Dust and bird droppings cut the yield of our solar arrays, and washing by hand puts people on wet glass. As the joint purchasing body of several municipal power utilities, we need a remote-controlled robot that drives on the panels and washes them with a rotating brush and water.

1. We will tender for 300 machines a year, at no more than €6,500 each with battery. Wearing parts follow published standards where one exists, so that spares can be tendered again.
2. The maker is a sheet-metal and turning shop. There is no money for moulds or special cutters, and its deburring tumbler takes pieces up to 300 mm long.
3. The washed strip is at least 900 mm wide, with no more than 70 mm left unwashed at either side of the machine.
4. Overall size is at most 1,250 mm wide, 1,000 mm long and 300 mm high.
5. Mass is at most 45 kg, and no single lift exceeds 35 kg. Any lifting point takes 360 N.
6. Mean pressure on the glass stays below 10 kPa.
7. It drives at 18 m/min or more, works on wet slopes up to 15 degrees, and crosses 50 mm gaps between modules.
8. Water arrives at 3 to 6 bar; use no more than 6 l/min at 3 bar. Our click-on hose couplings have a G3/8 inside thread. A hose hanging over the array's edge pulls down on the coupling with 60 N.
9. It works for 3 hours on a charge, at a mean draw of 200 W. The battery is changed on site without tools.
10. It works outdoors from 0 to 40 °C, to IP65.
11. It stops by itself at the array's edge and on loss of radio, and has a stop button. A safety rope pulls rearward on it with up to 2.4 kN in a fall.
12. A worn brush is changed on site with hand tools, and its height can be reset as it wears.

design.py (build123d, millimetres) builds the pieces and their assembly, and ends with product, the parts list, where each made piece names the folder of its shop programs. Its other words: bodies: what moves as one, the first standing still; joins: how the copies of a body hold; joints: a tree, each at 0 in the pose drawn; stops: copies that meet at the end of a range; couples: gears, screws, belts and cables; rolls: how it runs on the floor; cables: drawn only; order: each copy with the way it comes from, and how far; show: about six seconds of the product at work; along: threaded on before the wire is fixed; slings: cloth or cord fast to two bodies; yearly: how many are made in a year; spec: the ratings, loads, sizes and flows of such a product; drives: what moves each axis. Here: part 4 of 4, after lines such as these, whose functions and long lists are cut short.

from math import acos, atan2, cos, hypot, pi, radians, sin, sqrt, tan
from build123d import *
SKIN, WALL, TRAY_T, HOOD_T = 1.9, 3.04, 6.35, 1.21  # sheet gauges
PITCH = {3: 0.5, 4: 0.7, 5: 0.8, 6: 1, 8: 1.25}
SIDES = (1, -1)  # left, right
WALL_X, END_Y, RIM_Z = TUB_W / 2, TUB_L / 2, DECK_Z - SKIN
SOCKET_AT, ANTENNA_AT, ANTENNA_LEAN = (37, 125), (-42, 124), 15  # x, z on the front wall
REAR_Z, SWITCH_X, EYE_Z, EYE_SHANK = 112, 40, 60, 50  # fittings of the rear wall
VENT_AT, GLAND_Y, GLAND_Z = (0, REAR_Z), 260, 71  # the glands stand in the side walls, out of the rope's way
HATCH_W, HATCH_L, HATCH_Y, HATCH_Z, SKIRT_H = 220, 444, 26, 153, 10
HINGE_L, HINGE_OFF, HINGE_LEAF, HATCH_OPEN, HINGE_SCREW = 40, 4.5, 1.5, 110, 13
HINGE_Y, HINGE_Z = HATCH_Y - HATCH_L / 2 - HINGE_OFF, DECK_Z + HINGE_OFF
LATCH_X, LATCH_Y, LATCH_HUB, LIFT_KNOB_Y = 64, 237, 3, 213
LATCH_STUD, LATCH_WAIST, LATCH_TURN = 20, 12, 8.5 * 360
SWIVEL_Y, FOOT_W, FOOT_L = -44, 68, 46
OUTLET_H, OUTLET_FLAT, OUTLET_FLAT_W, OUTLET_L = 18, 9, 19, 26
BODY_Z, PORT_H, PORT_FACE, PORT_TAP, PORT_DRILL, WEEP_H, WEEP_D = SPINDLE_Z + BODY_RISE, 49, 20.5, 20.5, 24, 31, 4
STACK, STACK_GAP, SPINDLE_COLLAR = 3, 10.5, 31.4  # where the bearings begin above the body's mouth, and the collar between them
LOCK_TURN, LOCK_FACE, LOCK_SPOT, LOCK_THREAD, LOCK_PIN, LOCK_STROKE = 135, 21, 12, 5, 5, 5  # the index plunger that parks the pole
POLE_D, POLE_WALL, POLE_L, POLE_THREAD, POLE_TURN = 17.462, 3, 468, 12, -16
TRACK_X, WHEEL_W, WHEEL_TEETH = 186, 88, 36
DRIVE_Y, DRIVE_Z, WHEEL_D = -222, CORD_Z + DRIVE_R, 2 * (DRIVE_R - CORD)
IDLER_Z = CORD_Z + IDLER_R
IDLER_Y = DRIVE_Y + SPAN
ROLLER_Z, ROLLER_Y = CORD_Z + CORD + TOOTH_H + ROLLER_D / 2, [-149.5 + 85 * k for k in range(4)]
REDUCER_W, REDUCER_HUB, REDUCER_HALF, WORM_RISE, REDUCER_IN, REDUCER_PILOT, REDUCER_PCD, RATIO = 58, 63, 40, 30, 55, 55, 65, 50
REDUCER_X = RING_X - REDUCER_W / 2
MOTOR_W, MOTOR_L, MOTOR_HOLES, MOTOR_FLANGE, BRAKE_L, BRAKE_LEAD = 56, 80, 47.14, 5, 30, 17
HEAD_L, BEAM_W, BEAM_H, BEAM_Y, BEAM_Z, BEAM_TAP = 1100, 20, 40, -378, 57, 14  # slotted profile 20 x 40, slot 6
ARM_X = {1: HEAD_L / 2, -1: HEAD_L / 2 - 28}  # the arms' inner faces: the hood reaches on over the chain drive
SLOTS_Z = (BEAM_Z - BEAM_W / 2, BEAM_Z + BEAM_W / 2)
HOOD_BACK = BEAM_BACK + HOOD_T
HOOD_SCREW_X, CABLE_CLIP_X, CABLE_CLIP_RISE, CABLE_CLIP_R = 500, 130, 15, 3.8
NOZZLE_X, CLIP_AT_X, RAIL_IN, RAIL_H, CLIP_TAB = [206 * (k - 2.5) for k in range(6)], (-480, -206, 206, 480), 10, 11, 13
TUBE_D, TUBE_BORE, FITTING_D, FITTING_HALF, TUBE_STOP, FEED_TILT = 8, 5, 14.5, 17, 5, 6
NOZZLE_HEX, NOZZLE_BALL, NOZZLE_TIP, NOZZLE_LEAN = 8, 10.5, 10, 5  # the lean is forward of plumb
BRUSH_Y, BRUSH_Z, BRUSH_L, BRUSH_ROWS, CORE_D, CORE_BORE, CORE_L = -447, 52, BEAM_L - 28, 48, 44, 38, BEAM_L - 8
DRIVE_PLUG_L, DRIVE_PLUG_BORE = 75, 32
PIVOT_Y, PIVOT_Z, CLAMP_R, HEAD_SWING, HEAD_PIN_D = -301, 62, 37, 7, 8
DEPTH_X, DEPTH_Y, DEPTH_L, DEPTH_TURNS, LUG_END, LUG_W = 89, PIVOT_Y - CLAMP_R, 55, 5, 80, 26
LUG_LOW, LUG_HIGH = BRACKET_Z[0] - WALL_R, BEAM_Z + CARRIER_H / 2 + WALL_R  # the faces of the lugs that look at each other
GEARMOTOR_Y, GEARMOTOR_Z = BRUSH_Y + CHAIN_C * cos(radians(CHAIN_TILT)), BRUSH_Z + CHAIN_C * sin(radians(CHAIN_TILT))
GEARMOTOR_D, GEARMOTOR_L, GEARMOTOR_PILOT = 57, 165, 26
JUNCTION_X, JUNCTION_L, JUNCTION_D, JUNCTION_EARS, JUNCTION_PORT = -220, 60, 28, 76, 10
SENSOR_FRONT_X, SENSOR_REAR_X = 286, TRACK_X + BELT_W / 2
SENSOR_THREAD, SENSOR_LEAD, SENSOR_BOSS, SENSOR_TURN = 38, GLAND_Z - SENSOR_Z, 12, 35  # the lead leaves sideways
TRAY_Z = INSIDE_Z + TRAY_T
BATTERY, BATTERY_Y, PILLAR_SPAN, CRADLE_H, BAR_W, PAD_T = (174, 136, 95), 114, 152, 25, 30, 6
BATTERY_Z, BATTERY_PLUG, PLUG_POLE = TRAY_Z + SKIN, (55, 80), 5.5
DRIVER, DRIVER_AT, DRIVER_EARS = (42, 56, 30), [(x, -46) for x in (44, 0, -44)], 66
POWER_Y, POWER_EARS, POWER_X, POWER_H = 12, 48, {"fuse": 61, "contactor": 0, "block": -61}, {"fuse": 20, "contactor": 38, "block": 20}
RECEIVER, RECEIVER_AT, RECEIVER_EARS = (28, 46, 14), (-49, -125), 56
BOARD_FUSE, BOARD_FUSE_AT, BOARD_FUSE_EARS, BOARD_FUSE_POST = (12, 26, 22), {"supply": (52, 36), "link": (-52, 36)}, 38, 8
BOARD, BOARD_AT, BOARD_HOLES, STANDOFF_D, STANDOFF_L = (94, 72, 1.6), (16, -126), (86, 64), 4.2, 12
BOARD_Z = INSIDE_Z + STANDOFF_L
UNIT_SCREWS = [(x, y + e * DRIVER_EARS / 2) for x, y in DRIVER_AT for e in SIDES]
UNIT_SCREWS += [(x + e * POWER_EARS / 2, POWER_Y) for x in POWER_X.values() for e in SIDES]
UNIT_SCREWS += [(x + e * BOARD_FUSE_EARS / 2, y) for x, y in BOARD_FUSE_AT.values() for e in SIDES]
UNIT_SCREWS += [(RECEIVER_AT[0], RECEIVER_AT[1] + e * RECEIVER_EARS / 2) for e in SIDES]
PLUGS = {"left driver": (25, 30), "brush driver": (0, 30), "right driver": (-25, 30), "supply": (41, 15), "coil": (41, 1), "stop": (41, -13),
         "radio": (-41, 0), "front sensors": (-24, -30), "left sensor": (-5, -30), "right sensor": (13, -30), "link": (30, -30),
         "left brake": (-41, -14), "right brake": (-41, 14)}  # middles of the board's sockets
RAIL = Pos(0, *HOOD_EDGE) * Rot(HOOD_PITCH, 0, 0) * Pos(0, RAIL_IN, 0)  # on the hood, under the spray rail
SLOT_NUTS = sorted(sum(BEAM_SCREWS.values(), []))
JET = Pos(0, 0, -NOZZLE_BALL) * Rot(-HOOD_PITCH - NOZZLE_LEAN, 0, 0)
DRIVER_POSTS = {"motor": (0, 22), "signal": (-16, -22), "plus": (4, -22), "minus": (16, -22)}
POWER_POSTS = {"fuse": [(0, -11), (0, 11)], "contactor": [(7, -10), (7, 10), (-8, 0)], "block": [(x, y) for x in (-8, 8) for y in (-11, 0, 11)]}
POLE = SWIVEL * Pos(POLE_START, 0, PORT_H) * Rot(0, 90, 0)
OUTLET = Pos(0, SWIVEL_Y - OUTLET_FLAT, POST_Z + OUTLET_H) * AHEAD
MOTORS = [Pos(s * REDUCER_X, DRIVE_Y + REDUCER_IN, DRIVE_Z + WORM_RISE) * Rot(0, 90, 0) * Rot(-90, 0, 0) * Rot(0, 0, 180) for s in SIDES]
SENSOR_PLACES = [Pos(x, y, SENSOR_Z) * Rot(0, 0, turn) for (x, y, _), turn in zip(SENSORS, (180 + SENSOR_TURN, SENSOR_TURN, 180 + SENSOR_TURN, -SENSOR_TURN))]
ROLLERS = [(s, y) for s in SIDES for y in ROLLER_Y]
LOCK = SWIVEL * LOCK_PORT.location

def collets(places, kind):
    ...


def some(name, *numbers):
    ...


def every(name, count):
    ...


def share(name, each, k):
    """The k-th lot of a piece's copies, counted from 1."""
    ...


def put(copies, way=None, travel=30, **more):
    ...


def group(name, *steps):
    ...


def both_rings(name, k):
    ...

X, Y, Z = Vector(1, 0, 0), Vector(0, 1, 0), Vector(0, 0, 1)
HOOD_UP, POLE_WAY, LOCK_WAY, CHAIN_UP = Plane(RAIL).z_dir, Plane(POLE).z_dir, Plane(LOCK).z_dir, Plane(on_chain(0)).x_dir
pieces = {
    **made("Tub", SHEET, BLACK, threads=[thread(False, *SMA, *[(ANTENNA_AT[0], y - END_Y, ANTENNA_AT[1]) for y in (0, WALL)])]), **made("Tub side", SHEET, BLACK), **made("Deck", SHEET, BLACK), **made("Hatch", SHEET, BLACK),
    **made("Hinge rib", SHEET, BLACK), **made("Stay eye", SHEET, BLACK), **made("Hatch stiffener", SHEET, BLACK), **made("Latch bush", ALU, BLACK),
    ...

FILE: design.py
bodies = {
    "chassis": ["Tub-1"],
    "hatch": [f"{name}-1" for name in ("Hatch", "Hatch stiffener", "Lift knob", "Lift knob nut", "Lift knob washer", "Swivel foot", "Backing plate", "Swivel post", "Swivel spindle",
                                       "Swivel O-ring", "Swivel bearing inner ring", "Lower swivel bearing inner ring", "Outlet fitting", "Outlet collet")]
    + ["Stay eye-2"] + every("Hinge hatch leaf", 2) + every("Latch bush", 2) + every("Foot screw", 4),
    "swivel": ["Swivel body-1", "Swivel circlip-1", "Pole lock barrel-1", "Pole-1", "Hose coupling-1", "Swivel bearing outer ring-1", "Lower swivel bearing outer ring-1"],
    "pole lock": ["Pole lock pin-1"],
    "head": [copy for name, count in (("Beam", 1), ("Head carrier", 1), ("Clamp nut", 2), ("Clamp washer", 4), ("Clamp screw", 2), ("Slot nut", len(SLOT_NUTS)),
                                      ("Depth nut", 2), ("Hood", 1), ("Hood screw with thread lock", 4),
                                      ("Carrier screw", 4), ("Beam screw with thread lock", 8), ("Cable clip", 2), ("Nozzle tee", 4), ("Tee collet", 8), ("Nozzle elbow", 2),
                                      ("Elbow collet", 2), ("Feed tee", 1), ("Feed collet", 3),
                                      ("Short tube", 2), ("Long tube", 4), ("Nozzle", 6), ("Tube clip", 4), ("Clip screw", 4), ("Clip nut", 5), ("End arm", 1),
                                      ("Feed tee screw", 1), ("Drive arm", 1), ("Arm screw", 4),
                                      ("Brush gearmotor case", 1), ("Gearmotor screw", 4), ("Chain", 1), ("Chain case", 1), ("Case screw", 2), ("Junction box", 1),
                                      ("Sensor bracket", 2),
                                      ("Edge sensor", 2), ("Sensor nut", 4)) for copy in every(name, count)] + some("Flanged bearing outer ring", 3, 4),
    "brush": ["Brush core-1", "Brush bristles-1", "Idle stub-1", "Drive stub-1", "Brush key-1", "Sprocket-1", "Sprocket set screw with thread lock-1", "Shaft end washer-3",
              "Shaft end screw with thread lock-3", *every("Brush bolt", 2), *every("Brush nut", 2), *some("Flanged bearing inner ring", 3, 4)],
    "brush motor": ["Brush gearmotor shaft-1", "Sprocket-2", "Sprocket set screw with thread lock-2"],
}


def hinge(name, on, at, axis=X, moves=None, **more):
    return {"name": name, "type": "hinge", "on": on, "moves": moves or name, "at": list(at), "axis": list(axis), **more}


PARKED = 90 - POLE_TURN  # the pole points rearward
joints = [
    hinge("head height", "chassis", (0, PIVOT_Y, PIVOT_Z), -X, "head", range=[-HEAD_SWING, HEAD_SWING], holds_by=["Clamp washer-2", "Head bracket-1"],
          after={"left depth screw": 360 * DEPTH_TURNS, "right depth screw": 360 * DEPTH_TURNS}),
    hinge("brush", "head", (0, BRUSH_Y, BRUSH_Z)),
    hinge("brush motor", "head", (-ARM_X[-1], GEARMOTOR_Y, GEARMOTOR_Z)),
    hinge("hatch", "chassis", (0, HINGE_Y, HINGE_Z), range=[0, HATCH_OPEN], holds_by="hand",
          after={"swivel": PARKED, "pole lock": LOCK_STROKE, "left latch": LATCH_TURN, "right latch": LATCH_TURN}),
    hinge("swivel", "hatch", (0, SWIVEL_Y, BODY_Z + STACK), Z, holds_by="load"),  # the supply hose drags it round
    hinge("pole lock", "swivel", LOCK.position, -LOCK_WAY, type="slide", range=[0, LOCK_STROKE], after={"swivel": PARKED}, holds_by=["Pole lock pin-1", "Pole lock barrel-1"]),
]
couples = [{"follows": "brush motor", "drive": "brush", "between": ["Sprocket-2", "Sprocket-1"], "belt": "Chain-1"}]
drives = [{"joint": "brush", "by": ["Brush gearmotor case-1", "Brush gearmotor shaft-1"], "rated": 5, "peak": 14, "speed": 1800, "brake": False}]

# Seams of the tub, round the rear doubler and of the swivel's foot are TIG welds; the hinges are welded to the hatch's skirt, the stiffener is stitched
# under the hatch, and the latch bushes are welded from above and ground flush. All welding comes before the coating.
# Pipe threads are made up with sealant. Inner plates, pilot rings, swivel foot, handle feet, guard sleeves and the pole in its socket are bedded in sealant.
# Every screw that has no lock nut or nylon patch goes in with medium thread lock, but for knobs and clamp screws.
# The stay is knotted behind both eyes
joins = [
    ["Deck-1", "Tub-1", "weld"], ["Swivel post-1", "Swivel foot-1", "weld"], *[[copy, "Hatch-1", "weld"] for copy in every("Hinge hatch leaf", 2)],
    *[["Hinge rib-1", copy, "weld"] for copy in ("Deck-1", *every("Tub side", 2))],
    ["Stay eye-1", "Tub side-2", "weld"], ["Stay eye-2", "Hatch stiffener-1", "weld"], ["Hatch stay-1", "Stay eye-1", "tie"],
    ["Rear doubler-1", "Tub-1", "weld"], *[[copy, "Hatch-1", "weld"] for copy in ("Hatch stiffener-1", *every("Latch bush", 2))],
    *[[copy, "Tub-1", "snap"] for copy in every("Floor plug", 4)], *[[copy, "Tub-1", "press"] for copy in every("Socket nut", 2)],
    *[[copy, "Deck-1", "glue"] for copy in every("Lifting label", 2)],
    ["Hatch seal-1", "Deck-1", "glue"], ["Battery pad-1", "Battery bar-1", "glue"], ["Battery plug-1", "Battery-1", "press"],
    ["Swivel circlip-1", "Swivel body-1", "snap"], ["Lift knob nut-1", "Hatch-1", "press"],
    *[[copy, "Tub-1", "press"] for name in ("Tray stud", "Bracket stud") for copy in every(name, 4)],
    *[[copy, "Deck-1", "press"] for copy in every("Hinge nut", 4) + every("Latch nut", 2)],
    *[[copy, "Head carrier-1", "press"] for copy in every("Clamp nut", 2) + every("Depth nut", 2)], *[[copy, "Tray-1", "press"] for copy in every("Standoff", 4)],
    ["Swivel bearing inner ring-1", "Swivel spindle-1", "press"], ["Lower swivel bearing inner ring-1", "Swivel spindle-1", "press"],
    *[[f"Flanged bearing outer ring-{k}", seat, "press"] for k, seat in enumerate(["Outer plate-1", "Outer plate-2", "End arm-1", "Drive arm-1"], 1)],
]
RAIL_RUNS = {1: ["Feed collet-1", "Short tube-1", "Tee collet-6", "Tee collet-5", "Long tube-1", "Tee collet-8", "Tee collet-7", "Long tube-2", "Elbow collet-1"],
             -1: ["Feed collet-2", "Short tube-2", "Tee collet-3", "Tee collet-4", "Long tube-3", "Tee collet-1", "Tee collet-2", "Long tube-4", "Elbow collet-2"]}
joins += [[run[k], run[k + e], "clamp"] for run in RAIL_RUNS.values() for k in (1, 4, 7) for e in SIDES]  # a collet's teeth grip the tube, and an O-ring seals it

for k, (s, side) in enumerate(zip(SIDES, ("left", "right")), 1):
    bodies[f"{side} track"] = [f"{name}-{k}" for name in ("Drive shaft", "Reducer worm wheel", "Wheel hub", "Wheel bush", "Drive wheel", "Flanged bearing inner ring",
                                                          "Shaft clip", "Shaft end washer", "Shaft end screw with thread lock")] + [
        copy for name in ("Drive key", "Wheel sleeve", "Wheel washer", "Wheel bolt with thread lock") for copy in share(name, 2, k)]
    bodies[f"{side} motor"] = [f"Track motor rotor-{k}", f"Reducer worm-{k}"]
    bodies[f"{side} idler"] = [f"Idler-{k}", *share("Idler bearing outer ring", 2, k)]
    bodies[f"{side} latch"] = [f"Latch knob-{k}"]
    bodies[f"{side} depth screw"] = [f"Depth screw-{k}", f"Depth lock nut-{k}"]  # slackened, the nut rides on its screw
    joints += [hinge(f"{side} track", "chassis", (s * TRACK_X, DRIVE_Y, DRIVE_Z)), hinge(f"{side} idler", "chassis", (s * TRACK_X, IDLER_Y, IDLER_Z)),
               hinge(f"{side} motor", "chassis", (s * REDUCER_X, DRIVE_Y + REDUCER_IN, DRIVE_Z + WORM_RISE), Y),
               hinge(f"{side} depth screw", "head", (s * DEPTH_X, DEPTH_Y, LUG_HIGH), Z, type="screw", pitch=PITCH[6], range=[0, 360 * DEPTH_TURNS]),
               hinge(f"{side} latch", "chassis", (s * LATCH_X, LATCH_Y, HATCH_Z), Z, type="screw", pitch=1, range=[0, LATCH_TURN], comes_out=True)]  # off its nut, it stays in the hatch
    couples += [{"follows": f"{side} motor", "drive": f"{side} track", "ratio": RATIO, "between": [f"Reducer worm-{k}", f"Reducer worm wheel-{k}"], "unit": True},
                {"follows": f"{side} idler", "drive": f"{side} track", "between": [f"Idler-{k}", f"Drive wheel-{k}"], "belt": f"Track belt-{k}"}]
    drives += [{"joint": f"{side} track", "by": [f"Track motor stator-{k}", f"Track motor rotor-{k}"], "rated": 11, "peak": 25, "speed": 360, "brake": True}]
    joins += [[f"Tub side-{k}", "Tub-1", "weld"], [f"Tub side-{k}", "Deck-1", "weld"], [f"Shaft seal-{k}", f"Inner plate-{k}", "press"],
              *[[copy, f"Tub side-{k}", "press"] for copy in share("Wall nut", 3, k)],
              *[[copy, f"Idler-{k}", "press"] for copy in share("Idler bearing outer ring", 2, k)],
              *[[copy, f"Idler axle-{k}", "press"] for copy in share("Idler bearing inner ring", 2, k)]]
for k, (s, y) in enumerate(ROLLERS, 1):
    bodies[f"roller {k}"] = [f"Roller-{k}", *share("Roller bearing outer ring", 2, k)]
    joints += [hinge(f"roller {k}", "chassis", (s * TRACK_X, y, ROLLER_Z))]
    n, side = (1, "left") if s > 0 else (2, "right")
    couples += [{"follows": f"roller {k}", "drive": f"{side} track", "between": [f"Roller-{k}", f"Drive wheel-{n}"], "belt": f"Track belt-{n}"}]
    joins += [[copy, f"Roller-{k}", "press"] for copy in share("Roller bearing outer ring", 2, k)]


def idler_set(k, way):
    """Built on the bench and slid into the inner plate."""
    return [group(f"idler {k}", put(f"Idler-{k}"), put(f"Idler axle-{k}", way, 130), put(both_rings("Idler", 2 * k - 1), -way, 40),
                  put(both_rings("Idler", 2 * k), way, 50), put(f"Idler inner bush-{k}", -way, 40), put(f"Idler outer bush-{k}", way, 50)),
            put(f"@idler {k}", way, 130)]


def roller_set(k, way):
    """Built on the bench and screwed into the inner plate."""
    return [group(f"roller {k}", put(f"Roller-{k}"), put(both_rings("Roller", 2 * k - 1), -way, 15), put(both_rings("Roller", 2 * k), way, 15),
                  put(f"Roller axle-{k}", way, 110), put(f"Roller inner bush-{k}", -way, 20)),
            put(f"@roller {k}", way, 130)]


def drive_steps(k, way):
    return [
        group(f"gearmotor {k}", put([f"Reducer case-{k}", f"Reducer worm wheel-{k}", f"Reducer worm-{k}"]),
              put([f"Track motor stator-{k}", f"Track motor rotor-{k}", f"Track brake-{k}"], Y, 40), put(share("Motor screw", 4, k), Y, 120),
              put(f"Pilot ring-{k}", way, 15)),
        put(f"Inner plate-{k}", way, 20), put(share("Inner plate screw", 3, k), way),
        put(f"@gearmotor {k}", path=[list(-way * 39), [0, 90, 0], [0, 0, 150]]),  # it then hangs by its spigot in the inner plate
        put(share("Reducer screw", 4, k), way),
        group(f"shaft {k}", put(f"Drive shaft-{k}"), put(f"Drive key-{2 * k - 1}", Y, 15)), put(f"@shaft {k}", way, 100),
        put(f"Shaft clip-{k}", Y, 150), put(f"Shaft seal-{k}", way, 125), put(f"Drive key-{2 * k}", Y, 15), put(f"Wheel hub-{k}", way, 110),
        put(f"Wheel bush-{k}", way, 60), put(f"Drive wheel-{k}", way, 110), put(share("Wheel sleeve", 2, k), way, 80),
        put(share("Wheel washer", 2, k), way), put(share("Wheel bolt with thread lock", 2, k), way, 90),
        put(share("Track spacer", 3, k)[:2], way, 20), *[step for n in range(4 * k - 3, 4 * k + 1) for step in roller_set(n, way)], *idler_set(k, way),
        put([f"Track belt-{k}", f"Track tread-{k}"], in_place="wound"),  # the endless belt slips on from the side while the idler stands forward
        put(f"Draw screw with thread lock-{k}", Y, 70), put(f"Track spacer-{3 * k}", way, 20),
        group(f"outer plate {k}", put(f"Outer plate-{k}"), put(both_rings("Flanged", k), way, 15), put(f"Tension post-{k}", way, 15),
              put(f"Tension post screw-{k}", way)),
        put(f"@outer plate {k}", way, 30), put(share("Outer plate screw", 7, k), way), put(f"Shaft end washer-{k}", way),
        put(f"Shaft end screw with thread lock-{k}", way),
        put(f"Tension block-{k}", way, 20), group(f"jack {k}", put(f"Jack screw-{k}"), put(f"Jack nut-{k}", -Y, 60)), put(f"@jack {k}", Y, 70),
    ]


def sensor_group(k):
    return [group(f"sensor {k}", put(f"Edge sensor-{k}"), put(f"Sensor nut-{2 * k - 1}", -Z, 20)), put(f"@sensor {k}", Z, 20), put(f"Sensor nut-{2 * k}", -Z, 20)]


def rail_steps(s):
    k, way = (1, X) if s > 0 else (2, -X)
    inner, outer, clips = (3, 4, (3, 4)) if s > 0 else (2, 1, (2, 1))
    return [put(f"Short tube-{k}", way), put([f"Nozzle tee-{inner}", *share("Tee collet", 2, inner)], way), put(f"Long tube-{2 * k - 1}", way),
            put(f"Tube clip-{clips[0]}", way, 110),
            put([f"Nozzle tee-{outer}", *share("Tee collet", 2, outer)], way), put(f"Long tube-{2 * k}", way), put(f"Tube clip-{clips[1]}", way, 45),
            put([f"Nozzle elbow-{k}", f"Elbow collet-{k}"], way)]


order = [
    put("Tub-1"), put(every("Tray stud", 4), -Z), put(every("Bracket stud", 4), Y),
    put(every("Socket nut", 2), Y, 15), put("Rear doubler-1", -Y),
    *[step for k, way in ((1, X), (2, -X)) for step in (group(f"side {k}", put(f"Tub side-{k}"), put(share("Wall nut", 3, k), -way, 15)), put(f"@side {k}", way))],
    put("Stay eye-1", X), put("Hinge rib-1", Z), group("deck", put("Deck-1"), put(every("Hinge nut", 4) + every("Latch nut", 2), -Z, 15)), put("@deck", Z),
    put(every("Handle foot", 4), Z), put(every("Handle", 2), Z), put(every("Handle screw", 4), -Z, 140), put(every("Floor plug", 4), -Z, 10),
    put(every("Lifting label", 2), Z),
    put(["Main switch-1", "Stop button-1", "Vent-1"], Y, 50), put(every("Switch nut", 2), path=[[0, -70, 0], [0, 0, 100]]),
    *[step for k, s in enumerate(SIDES, 1) for step in (put(f"Gland-{k}", s * X), put(f"Gland nut-{k}", path=[[-12 * s, 0, 0], [0, -70, 0], [-40 * s, 0, 0], [0, 0, 100]]))],
    put("Head bracket-1", -Y), put(every("Bracket nut", 4), -Y),
    *drive_steps(1, X), *drive_steps(2, -X),
    put(["Head socket-1", "Antenna socket-1"], -Y), put(every("Socket screw", 2), -Y), put("Antenna-1", -Y),
    group("guard", put("Sensor bar-1"), *sensor_group(3), *sensor_group(4), put(["Rope eye-1", *every("Guard screw", 2)], Y, 60), put(every("Guard sleeve", 3), -Y, 60)),
    put("@guard", Y, 60),
    *[put(f"{name} {piece}-{k}", path=[[0, -70, 0], [-20 * s, 0, 0], [0, 0, 130]]) for name, k, s in (("Eye", 1, 1), ("Guard", 1, 1), ("Guard", 2, -1)) for piece in ("washer", "nut")],
    group("tray", put("Tray-1"), put(every("Standoff", 4), -Z, 20), put("Controller board-1", Z), put(every("Board screw", 4), Z),
          put([*every("Motor driver", 3), "Fuse holder-1", *every("Board fuse", 2), "Contactor-1", "Distribution block-1", "Radio receiver-1"], Z),
          put(every("Unit screw with nylon patch", len(UNIT_SCREWS)), Z, 50),
          put("Battery cradle-1", Z), put(every("Battery pillar", 2), Z)),
    put("@tray", Z, 140), put(every("Tray washer", 4), Z), put(every("Tray nut", 4), Z),
    put("Battery-1", Z, 130), put("Battery plug-1", -Y, 15),
    group("bar", put("Battery bar-1"), put("Battery pad-1", -Z, 10)), put("@bar", Z), put(every("Battery knob", 2), Z), put("Hatch seal-1", Z),
    group("head", put("Beam-1"), put(every("Slot nut", len(SLOT_NUTS)), X, HEAD_L),
          group("hood", put("Hood-1"), group("rail", put(["Feed tee-1", *every("Feed collet", 3)]), *rail_steps(1), *rail_steps(-1)), put("@rail", HOOD_UP),
                put(every("Nozzle", 6), -HOOD_UP, 20), put([*every("Clip screw", 4), "Feed tee screw-1"], HOOD_UP), put(every("Clip nut", 5), -HOOD_UP, 15)),
          put("@hood", Z, 60), put(every("Hood screw with thread lock", 4), Y),
          put(["Junction box-1", *every("Sensor bracket", 2), *every("Cable clip", 2)], Y), put(every("Beam screw with thread lock", 8), Y),
          group("carrier", put("Head carrier-1"), put("Clamp nut-1", -X, 10), put("Clamp nut-2", X, 10), put(every("Depth nut", 2), -Z, 5)), put("@carrier", Y), put(every("Carrier screw", 4), Y),
          group("drive arm", put("Drive arm-1"), put(both_rings("Flanged", 4), X, 15), put(["Brush gearmotor case-1", "Brush gearmotor shaft-1"], X, 35),
                put(some("Gearmotor screw", 1, 3), -X)),
          put("@drive arm", -X, 200), put(some("Arm screw", 3, 4), -X), put("Drive stub-1", X, 50),
          put("Brush key-1", CHAIN_UP, 10), put(every("Sprocket", 2), -X), put(every("Sprocket set screw with thread lock", 2), CHAIN_UP, 10),
          put("Chain-1", in_place="wound"),  # laid round the sprockets and closed with its connecting link
          put(some("Gearmotor screw", 2, 4), -X, 45),  # the motor is drawn back until the chain is taut, and all four screws are tightened
          put("Chain case-1", -X, 35), put(every("Case screw", 2), -X, 45),
          # The brush comes last, and is changed with the drive left whole: end arm off, two cross bolts out
          group("roller brush", put(["Brush core-1", "Brush bristles-1"]), put("Idle stub-1", X), put("Brush bolt-1", -CHAIN_UP, 60), put("Brush nut-1", CHAIN_UP, 10)),
          put("@roller brush", path=[[DRIVE_PLUG_L + 5, 0, 0], [0, 0, -130]]), put("Brush bolt-2", -CHAIN_UP, 60), put("Brush nut-2", CHAIN_UP, 10),
          group("end arm", put("End arm-1"), put(both_rings("Flanged", 3), -X, 15)), put("@end arm", X), put(some("Arm screw", 1, 2), X), put("Shaft end washer-3", X),
          put("Shaft end screw with thread lock-3", X), *sensor_group(1), *sensor_group(2)),
    put("@head", -Y, 90), put([*every("Pivot washer", 2), *some("Clamp washer", 1, 3)], Z), put("Head pin-1", X, 18), put("Head pin-2", -X, 18),
    put(every("Head pin clip", 2), Z, 20),
    put("Clamp washer-2", X, 10), put("Clamp washer-4", -X, 10), put("Clamp screw-1", X, 18), put("Clamp screw-2", -X, 18),
    *[step for k in (1, 2) for step in (group(f"depth {k}", put(f"Depth screw-{k}"), put(f"Depth lock nut-{k}", -Z, 55)), put(f"@depth {k}", Z, 55))],
    put(["Head plug-1", "Plug boot-1"], -Y, 15),
    group("hatch", put("Hatch-1"), put("Lift knob nut-1", -Z, 15), *[put([f"Hinge deck leaf-{k}", f"Hinge hatch leaf-{k}"], -Y) for k in (1, 2)],
          put("Hatch stiffener-1", -Z), put(every("Latch bush", 2), -Z), put("Stay eye-2", -Z), put("Lift knob washer-1", Z), put("Lift knob-1", Z),
          group("post", put("Swivel foot-1"), put("Swivel post-1", Z)), put("@post", Z), put("Backing plate-1", -Z), put(every("Foot screw", 4), Z),
          put(["Outlet fitting-1", "Outlet collet-1"], -Y),
          group("swivel", put("Swivel spindle-1"), put(both_rings("Lower swivel", 1), -Z, 35), put(both_rings("Swivel", 1), Z, 25), put("Swivel O-ring-1", Z, 15),
                put("Swivel body-1", Z, 50), put("Swivel circlip-1", -Z, 30)), put("@swivel", Z), put(["Pole lock barrel-1", "Pole lock pin-1"], LOCK_WAY)),
    put("@hatch", Z), put(every("Hinge screw", 4), Z),
    put("Hatch stay-1", in_place="tied"),  # tied while the hatch is held open
    put(every("Latch knob", 2), Z), put("Pole-1", POLE_WAY), put("Hose coupling-1", POLE_WAY),
]


def cable(d, finish, *points):
    """Points are (place[, direction[, body]]); where no direction is given, the cable runs from the point before toward the next."""
    through = []
    for k, (place, *more) in enumerate(points):
        way = more[0] if more and more[0] else Vector(points[k + 1][0]) - Vector(points[k - 1][0])
        through.append([more[1] if len(more) > 1 else "chassis", list(place), list(Vector(way).normalized())])
    return {"d": d, "finish": finish, "through": through}


def arch(d, finish, a, b, top):
    """A lead from one upright terminal over to another."""
    a, b = Vector(a), Vector(b)
    return cable(d, finish, (a, Z), (((a.X + b.X) / 2, (a.Y + b.Y) / 2, top), (b.X - a.X, b.Y - a.Y, 0)), (b, -Z))


def driver_post(k, name):
    return DRIVER_AT[k][0] + DRIVER_POSTS[name][0], DRIVER_AT[k][1] + DRIVER_POSTS[name][1], TRAY_Z + DRIVER[2] + 4


def power_post(name, k):
    return POWER_X[name] - POWER_POSTS[name][k][1], POWER_Y + POWER_POSTS[name][k][0], TRAY_Z + POWER_H[name] + 4


def board_fuse_post(name, way):
    return BOARD_FUSE_AT[name][0] + way * BOARD_FUSE_POST, BOARD_FUSE_AT[name][1], TRAY_Z + BOARD_FUSE[2] + 4


def sensor_lead(k):
    """Where the lead leaves a sensor, and its way."""
    boss = Plane(SENSOR_PLACES[k - 1] * Pos(SENSOR_BOSS, 0, SENSOR_LEAD))
    return boss.origin, boss.x_dir


def socket(name):
    return BOARD_AT[0] + PLUGS[name][0], BOARD_AT[1] + PLUGS[name][1], BOARD_Z + BOARD[2]


def on_head(place, way=None):
    return place, way, "head"


RED, RUBBER, GREY = "red rubber", "black rubber", "grey rubber"

PLUG_Y, PLUG_Z, SWITCH_Y = BATTERY_Y - BATTERY[1] / 2 - 16, BATTERY_Z + BATTERY_PLUG[1], END_Y - 40
PORT_Y, PORT_Z, PORT_TOP_Y = HOOD_BACK + JUNCTION_PORT, BEAM_Z - 7, HOOD_BACK + JUNCTION_D + 8
CABLE_RUN = HOOD_BACK + CABLE_CLIP_R, SLOTS_Z[1] + CABLE_CLIP_RISE
FEED_MOUTH, RECEIVER_TOP = Plane(collets([RAIL], "feed")[2]), TRAY_Z + RECEIVER[2] + 4
MOTOR_TAIL = DRIVE_Y + REDUCER_IN + MOTOR_L + BRAKE_L + 5

# Rails:   battery, 25.9 V -> 40 A fuse -> main switch -> contactor -> distribution block (6 mm2) -> three drivers (4 mm2)
#          the drivers are set to 6 A rated and 18 A peak for each track, and to 9 A and 25 A for the brush; peaks last under 2 s
#          switched battery -> 3 A fuse -> board J1, 2 A fused again -> edge sensors, contactor coil, both brakes (0.26 A each) and the 5 V converter
#          pre-charge: stop button -> transistor, 33 ohm and diode on the board -> J13 -> second 3 A fuse -> distribution block; 0.9 A at first, 0.25 s
#          5 V, 0.5 A, from the board's converter -> microcontroller and radio receiver
# Motors:  left and right track: own driver (J4, J6), one cable with three phases and five Hall lines
#          brush: middle driver (J5) -> head socket -> head cable -> junction box -> gearmotor
# Sensors: two front ones -> junction box -> head cable -> board J7; two rear ones -> glands -> J8 and J9
# Plugs:   a lead fits only sockets of its own pin-out: supply JST VH 2, stop button Micro-Fit 2, coil PH 2, brakes XH 2, pre-charge NV 2,
#          rear sensors XH 3, front sensors XH 4, radio PH 4, drivers XH 5
# Start:   J13 reads the drivers' side of the contactor. If it is live with the coil off, the contact is welded, and the robot won't start;
#          else the board pre-charges it, closes the contactor, enables the drivers, and lifts the brakes once the motors hold
# Stop:    at an edge and on radio loss the drivers brake, the track brakes fall, and the contactor stays shut
#          the button (J2) is in series with the contactor's coil (J3), the brakes and the pre-charge, and also takes the drivers' enable line low without software
cables = [
    cable(TUBE_D, RUBBER, ((OUTLET * Pos(0, 0, OUTLET_L - 12)).position, -Y, "hatch"), ((OUTLET * Pos(0, 0, OUTLET_L + 8)).position, -Y, "hatch"),
          ((0, -160, 191), None, "hatch"),
          ((0, -270, 213), -Y, "hatch"), on_head((0, -385, 177)), on_head(FEED_MOUTH.offset(12).origin, -FEED_MOUTH.z_dir),
          on_head(FEED_MOUTH.offset(-12).origin, -FEED_MOUTH.z_dir)),  # water hose
    cable(5, RED, *[((BATTERY_PLUG[0] + PLUG_POLE, PLUG_Y + y, PLUG_Z), -Y) for y in (24, 0)], ((66, 10, 88), (0.2, 0, -1)), (power_post("fuse", 0), -Z)),
    cable(5, RUBBER, *[((BATTERY_PLUG[0] - PLUG_POLE, PLUG_Y + y, PLUG_Z), -Y) for y in (24, 0)], ((25, 8, 106), -X), ((-30, 16, 96),), (power_post("block", 3), -Z)),
    cable(5, RED, (power_post("fuse", 1), Z), ((76, 16, 76), X), ((104, 50, 80), Y), ((104, 170, 92), Y), ((74, 204, 104), -X), ((SWITCH_X + 4, SWITCH_Y, REAR_Z), Y)),
    cable(5, RED, ((SWITCH_X - 4, SWITCH_Y, REAR_Z), -Y), ((70, 197, 98), X), ((98, 165, 100), -Y), ((98, 40, 124), -Y), ((60, 4, 124), -X),
          (power_post("contactor", 0), -Z)),
    arch(5, RED, power_post("contactor", 1), power_post("block", 0), 88),
    *[arch(4, finish, power_post("block", first + k), driver_post(k, pole), 96 + 4 * k + first) for k in range(3) for pole, first,
      finish in (("plus", 0, RED), ("minus", 3, RUBBER))],
    *[cable(7, RUBBER, ((s * REDUCER_X, MOTOR_TAIL, DRIVE_Z + WORM_RISE), Y), ((s * 70, -24, 92), -s * X),
            (driver_post(1 - s, "motor"), -Z)) for s in SIDES],
    *[cable(3.5, GREY, ((place * Pos(BRAKE_LEAD, 0, MOTOR_L + BRAKE_L + 5)).position, Y), ((s * 76, -36, 112), -s * X), ((s * 24 - 20, -80, 104),),
            (socket(f"{side} brake"), -Z)) for place, s, side in zip(MOTORS, SIDES, ("left", "right"))],
    cable(7, RUBBER, (driver_post(1, "motor"), Z), ((6, -70, 118), -Y), ((28, HINGE_Y, 117),), ((SOCKET_AT[0] + 3, -END_Y + 16, SOCKET_AT[1]), -Y)),
    *[arch(4, GREY, driver_post(k, "signal"), socket(f"{name} driver"), 72) for k, name in enumerate(("left", "brush", "right"))],
    arch(4, RED, power_post("contactor", 0), board_fuse_post("supply", -1), 92), arch(2, RED, board_fuse_post("supply", 1), socket("supply"), 100),
    arch(2, RUBBER, power_post("block", 3), socket("supply"), 116),
    arch(4, RED, power_post("block", 2), board_fuse_post("link", 1), 72), arch(2, RED, board_fuse_post("link", -1), socket("link"), 120),
    arch(2, RUBBER, power_post("block", 4), socket("link"), 124),
    arch(3.5, GREY, power_post("contactor", 2), socket("coil"), 108),
    cable(3.5, GREY, (socket("stop"), Z), ((20, -90, 120),), ((-100, 30, 118), Y), ((-100, 170, 112), Y), ((-70, 204, 112), X), ((-SWITCH_X, SWITCH_Y, REAR_Z), Y)),
    arch(3.5, GREY, (RECEIVER_AT[0], RECEIVER_AT[1] + 12, RECEIVER_TOP), socket("radio"), 60),
    cable(2, RUBBER, ((RECEIVER_AT[0], RECEIVER_AT[1] - 15, RECEIVER_TOP), Z), ((-46, -190, 112),), ((ANTENNA_AT[0], -END_Y + 12, ANTENNA_AT[1]), -Y)),
    cable(4, GREY, (socket("front sensors"), Z), ((16, -200, 112),), ((SOCKET_AT[0] - 4, -END_Y + 16, SOCKET_AT[1]), -Y)),
    *[cable(4, RUBBER, sensor_lead(k), ((s * (WALL_X + 22), GLAND_Y, GLAND_Z), -s * X), ((s * (WALL_X - 8), GLAND_Y, GLAND_Z), -s * X),
            ((s * 108, GLAND_Y - 15, GLAND_Z), -Y), ((s * 112, 170, 80), -Y), ((s * 112, 20, 118), -Y), ((s * 30 + 12, -60, 122),), (socket(f"{side} sensor"), -Z))
      for k, s, side in zip((3, 4), SIDES, ("left", "right"))],
    cable(9, RUBBER, ((SOCKET_AT[0], -END_Y - 50, SOCKET_AT[1]), -Y), ((8, -356, 116), (-1, -0.1, -0.25)), on_head((-90, -346, 108), (-1, 0, -0.35)),
          on_head((JUNCTION_X + JUNCTION_L / 2 + 12, PORT_Y, PORT_Z), -X)),
    cable(7, RUBBER, on_head((JUNCTION_X - JUNCTION_L / 2 - 12, PORT_Y, PORT_Z), -X), on_head((-SENSOR_FRONT_X - 6, PORT_Y, PORT_Z), -X),
          on_head((GEARMOTOR_L + 10 - ARM_X[-1], GEARMOTOR_Y, GEARMOTOR_Z), -X)),
    cable(4, RUBBER, on_head(*sensor_lead(2)), on_head((JUNCTION_X - 29, PORT_TOP_Y + 15, 61), X), on_head((JUNCTION_X - 14, PORT_TOP_Y, BEAM_Z), -Y)),
    cable(4, RUBBER, on_head(*sensor_lead(1)), on_head((SENSOR_FRONT_X - 50, *CABLE_RUN), -X),
          *[on_head((s * (CABLE_CLIP_X + 6), *CABLE_RUN), -X) for s in SIDES], on_head((JUNCTION_X + 48, -350, 86), (-1, 0.5, 0)),
          on_head((JUNCTION_X + 18, PORT_TOP_Y + 16, 72), (-0.3, 0, -1)), on_head((JUNCTION_X + 14, PORT_TOP_Y, BEAM_Z), -Y)),
]


def water(inlet, outlet, clear):
    """The robot has no valve: the water is turned on and off at its supply."""
    return {"of": "water", "bar": 6, "in": list(inlet.position), "out": list(outlet.position), "bore": clear}


product = {
    "name": "Tracked solar panel cleaning robot",
    "yearly": 300,
    "pieces": pieces, "bodies": bodies, "joins": joins, "joints": joints, "couples": couples, "drives": drives, "order": order, "cables": cables,
    "stops": [{"joint": "head height", "at": e * HEAD_SWING, "between": ["Clamp screw-1", "Head bracket-1"]} for e in SIDES]
    + [{"joint": "pole lock", "at": at, "between": ["Pole lock pin-1", "Pole lock barrel-1"]} for at in (0, LOCK_STROKE)],
    "slings": [["Hatch stay-1", "chassis", "hatch"]],
    "rolls": {"along": [0, -1, 0], "wheels": [["left track", "Drive wheel-1"], ["right track", "Drive wheel-2"]], "driven_by": "left track"},
    "show": [{"move": {"brush": -720}, "seconds": 1}, {"move": {"left track": 540, "right track": 540, "brush": -4320, "swivel": 60}, "seconds": 3, "steady": True},
             {"move": {"head height": HEAD_SWING, "brush": -4680}, "seconds": 0.8}, {"move": {"left track": 180, "right track": 180, "swivel": 200}, "seconds": 1.4}],
    "spec": {"grams": 36000,
             "volts": 25.9, "watts": 200, "run_hours": 3, "ip": 65, "use": "outdoor, wet",
             "loads": [{"on": "Hose coupling-1", "newtons": 60, "way": [0, 0, -1]},  # the hose hanging over the array's edge
                       {"on": "Rope eye-1", "newtons": 2400, "way": [0, 1, 0]},  # a fall of 0.3 m into the rope
                       {"on": "Handle-1", "newtons": 360, "way": [0, 0, 1]}],
             "flows": [water(POLE * Pos(0, 0, POLE_L + 25), OUTLET * Pos(0, 0, OUTLET_L - 14), 5),
                       *[water(FEED_MOUTH.location * Pos(0, 0, -14), RAIL * Pos(s * NOZZLE_X[-1], 0, -HOOD_T) * JET * Pos(0, 0, 3 - NOZZLE_TIP), 1.4) for s in SIDES]]},
}
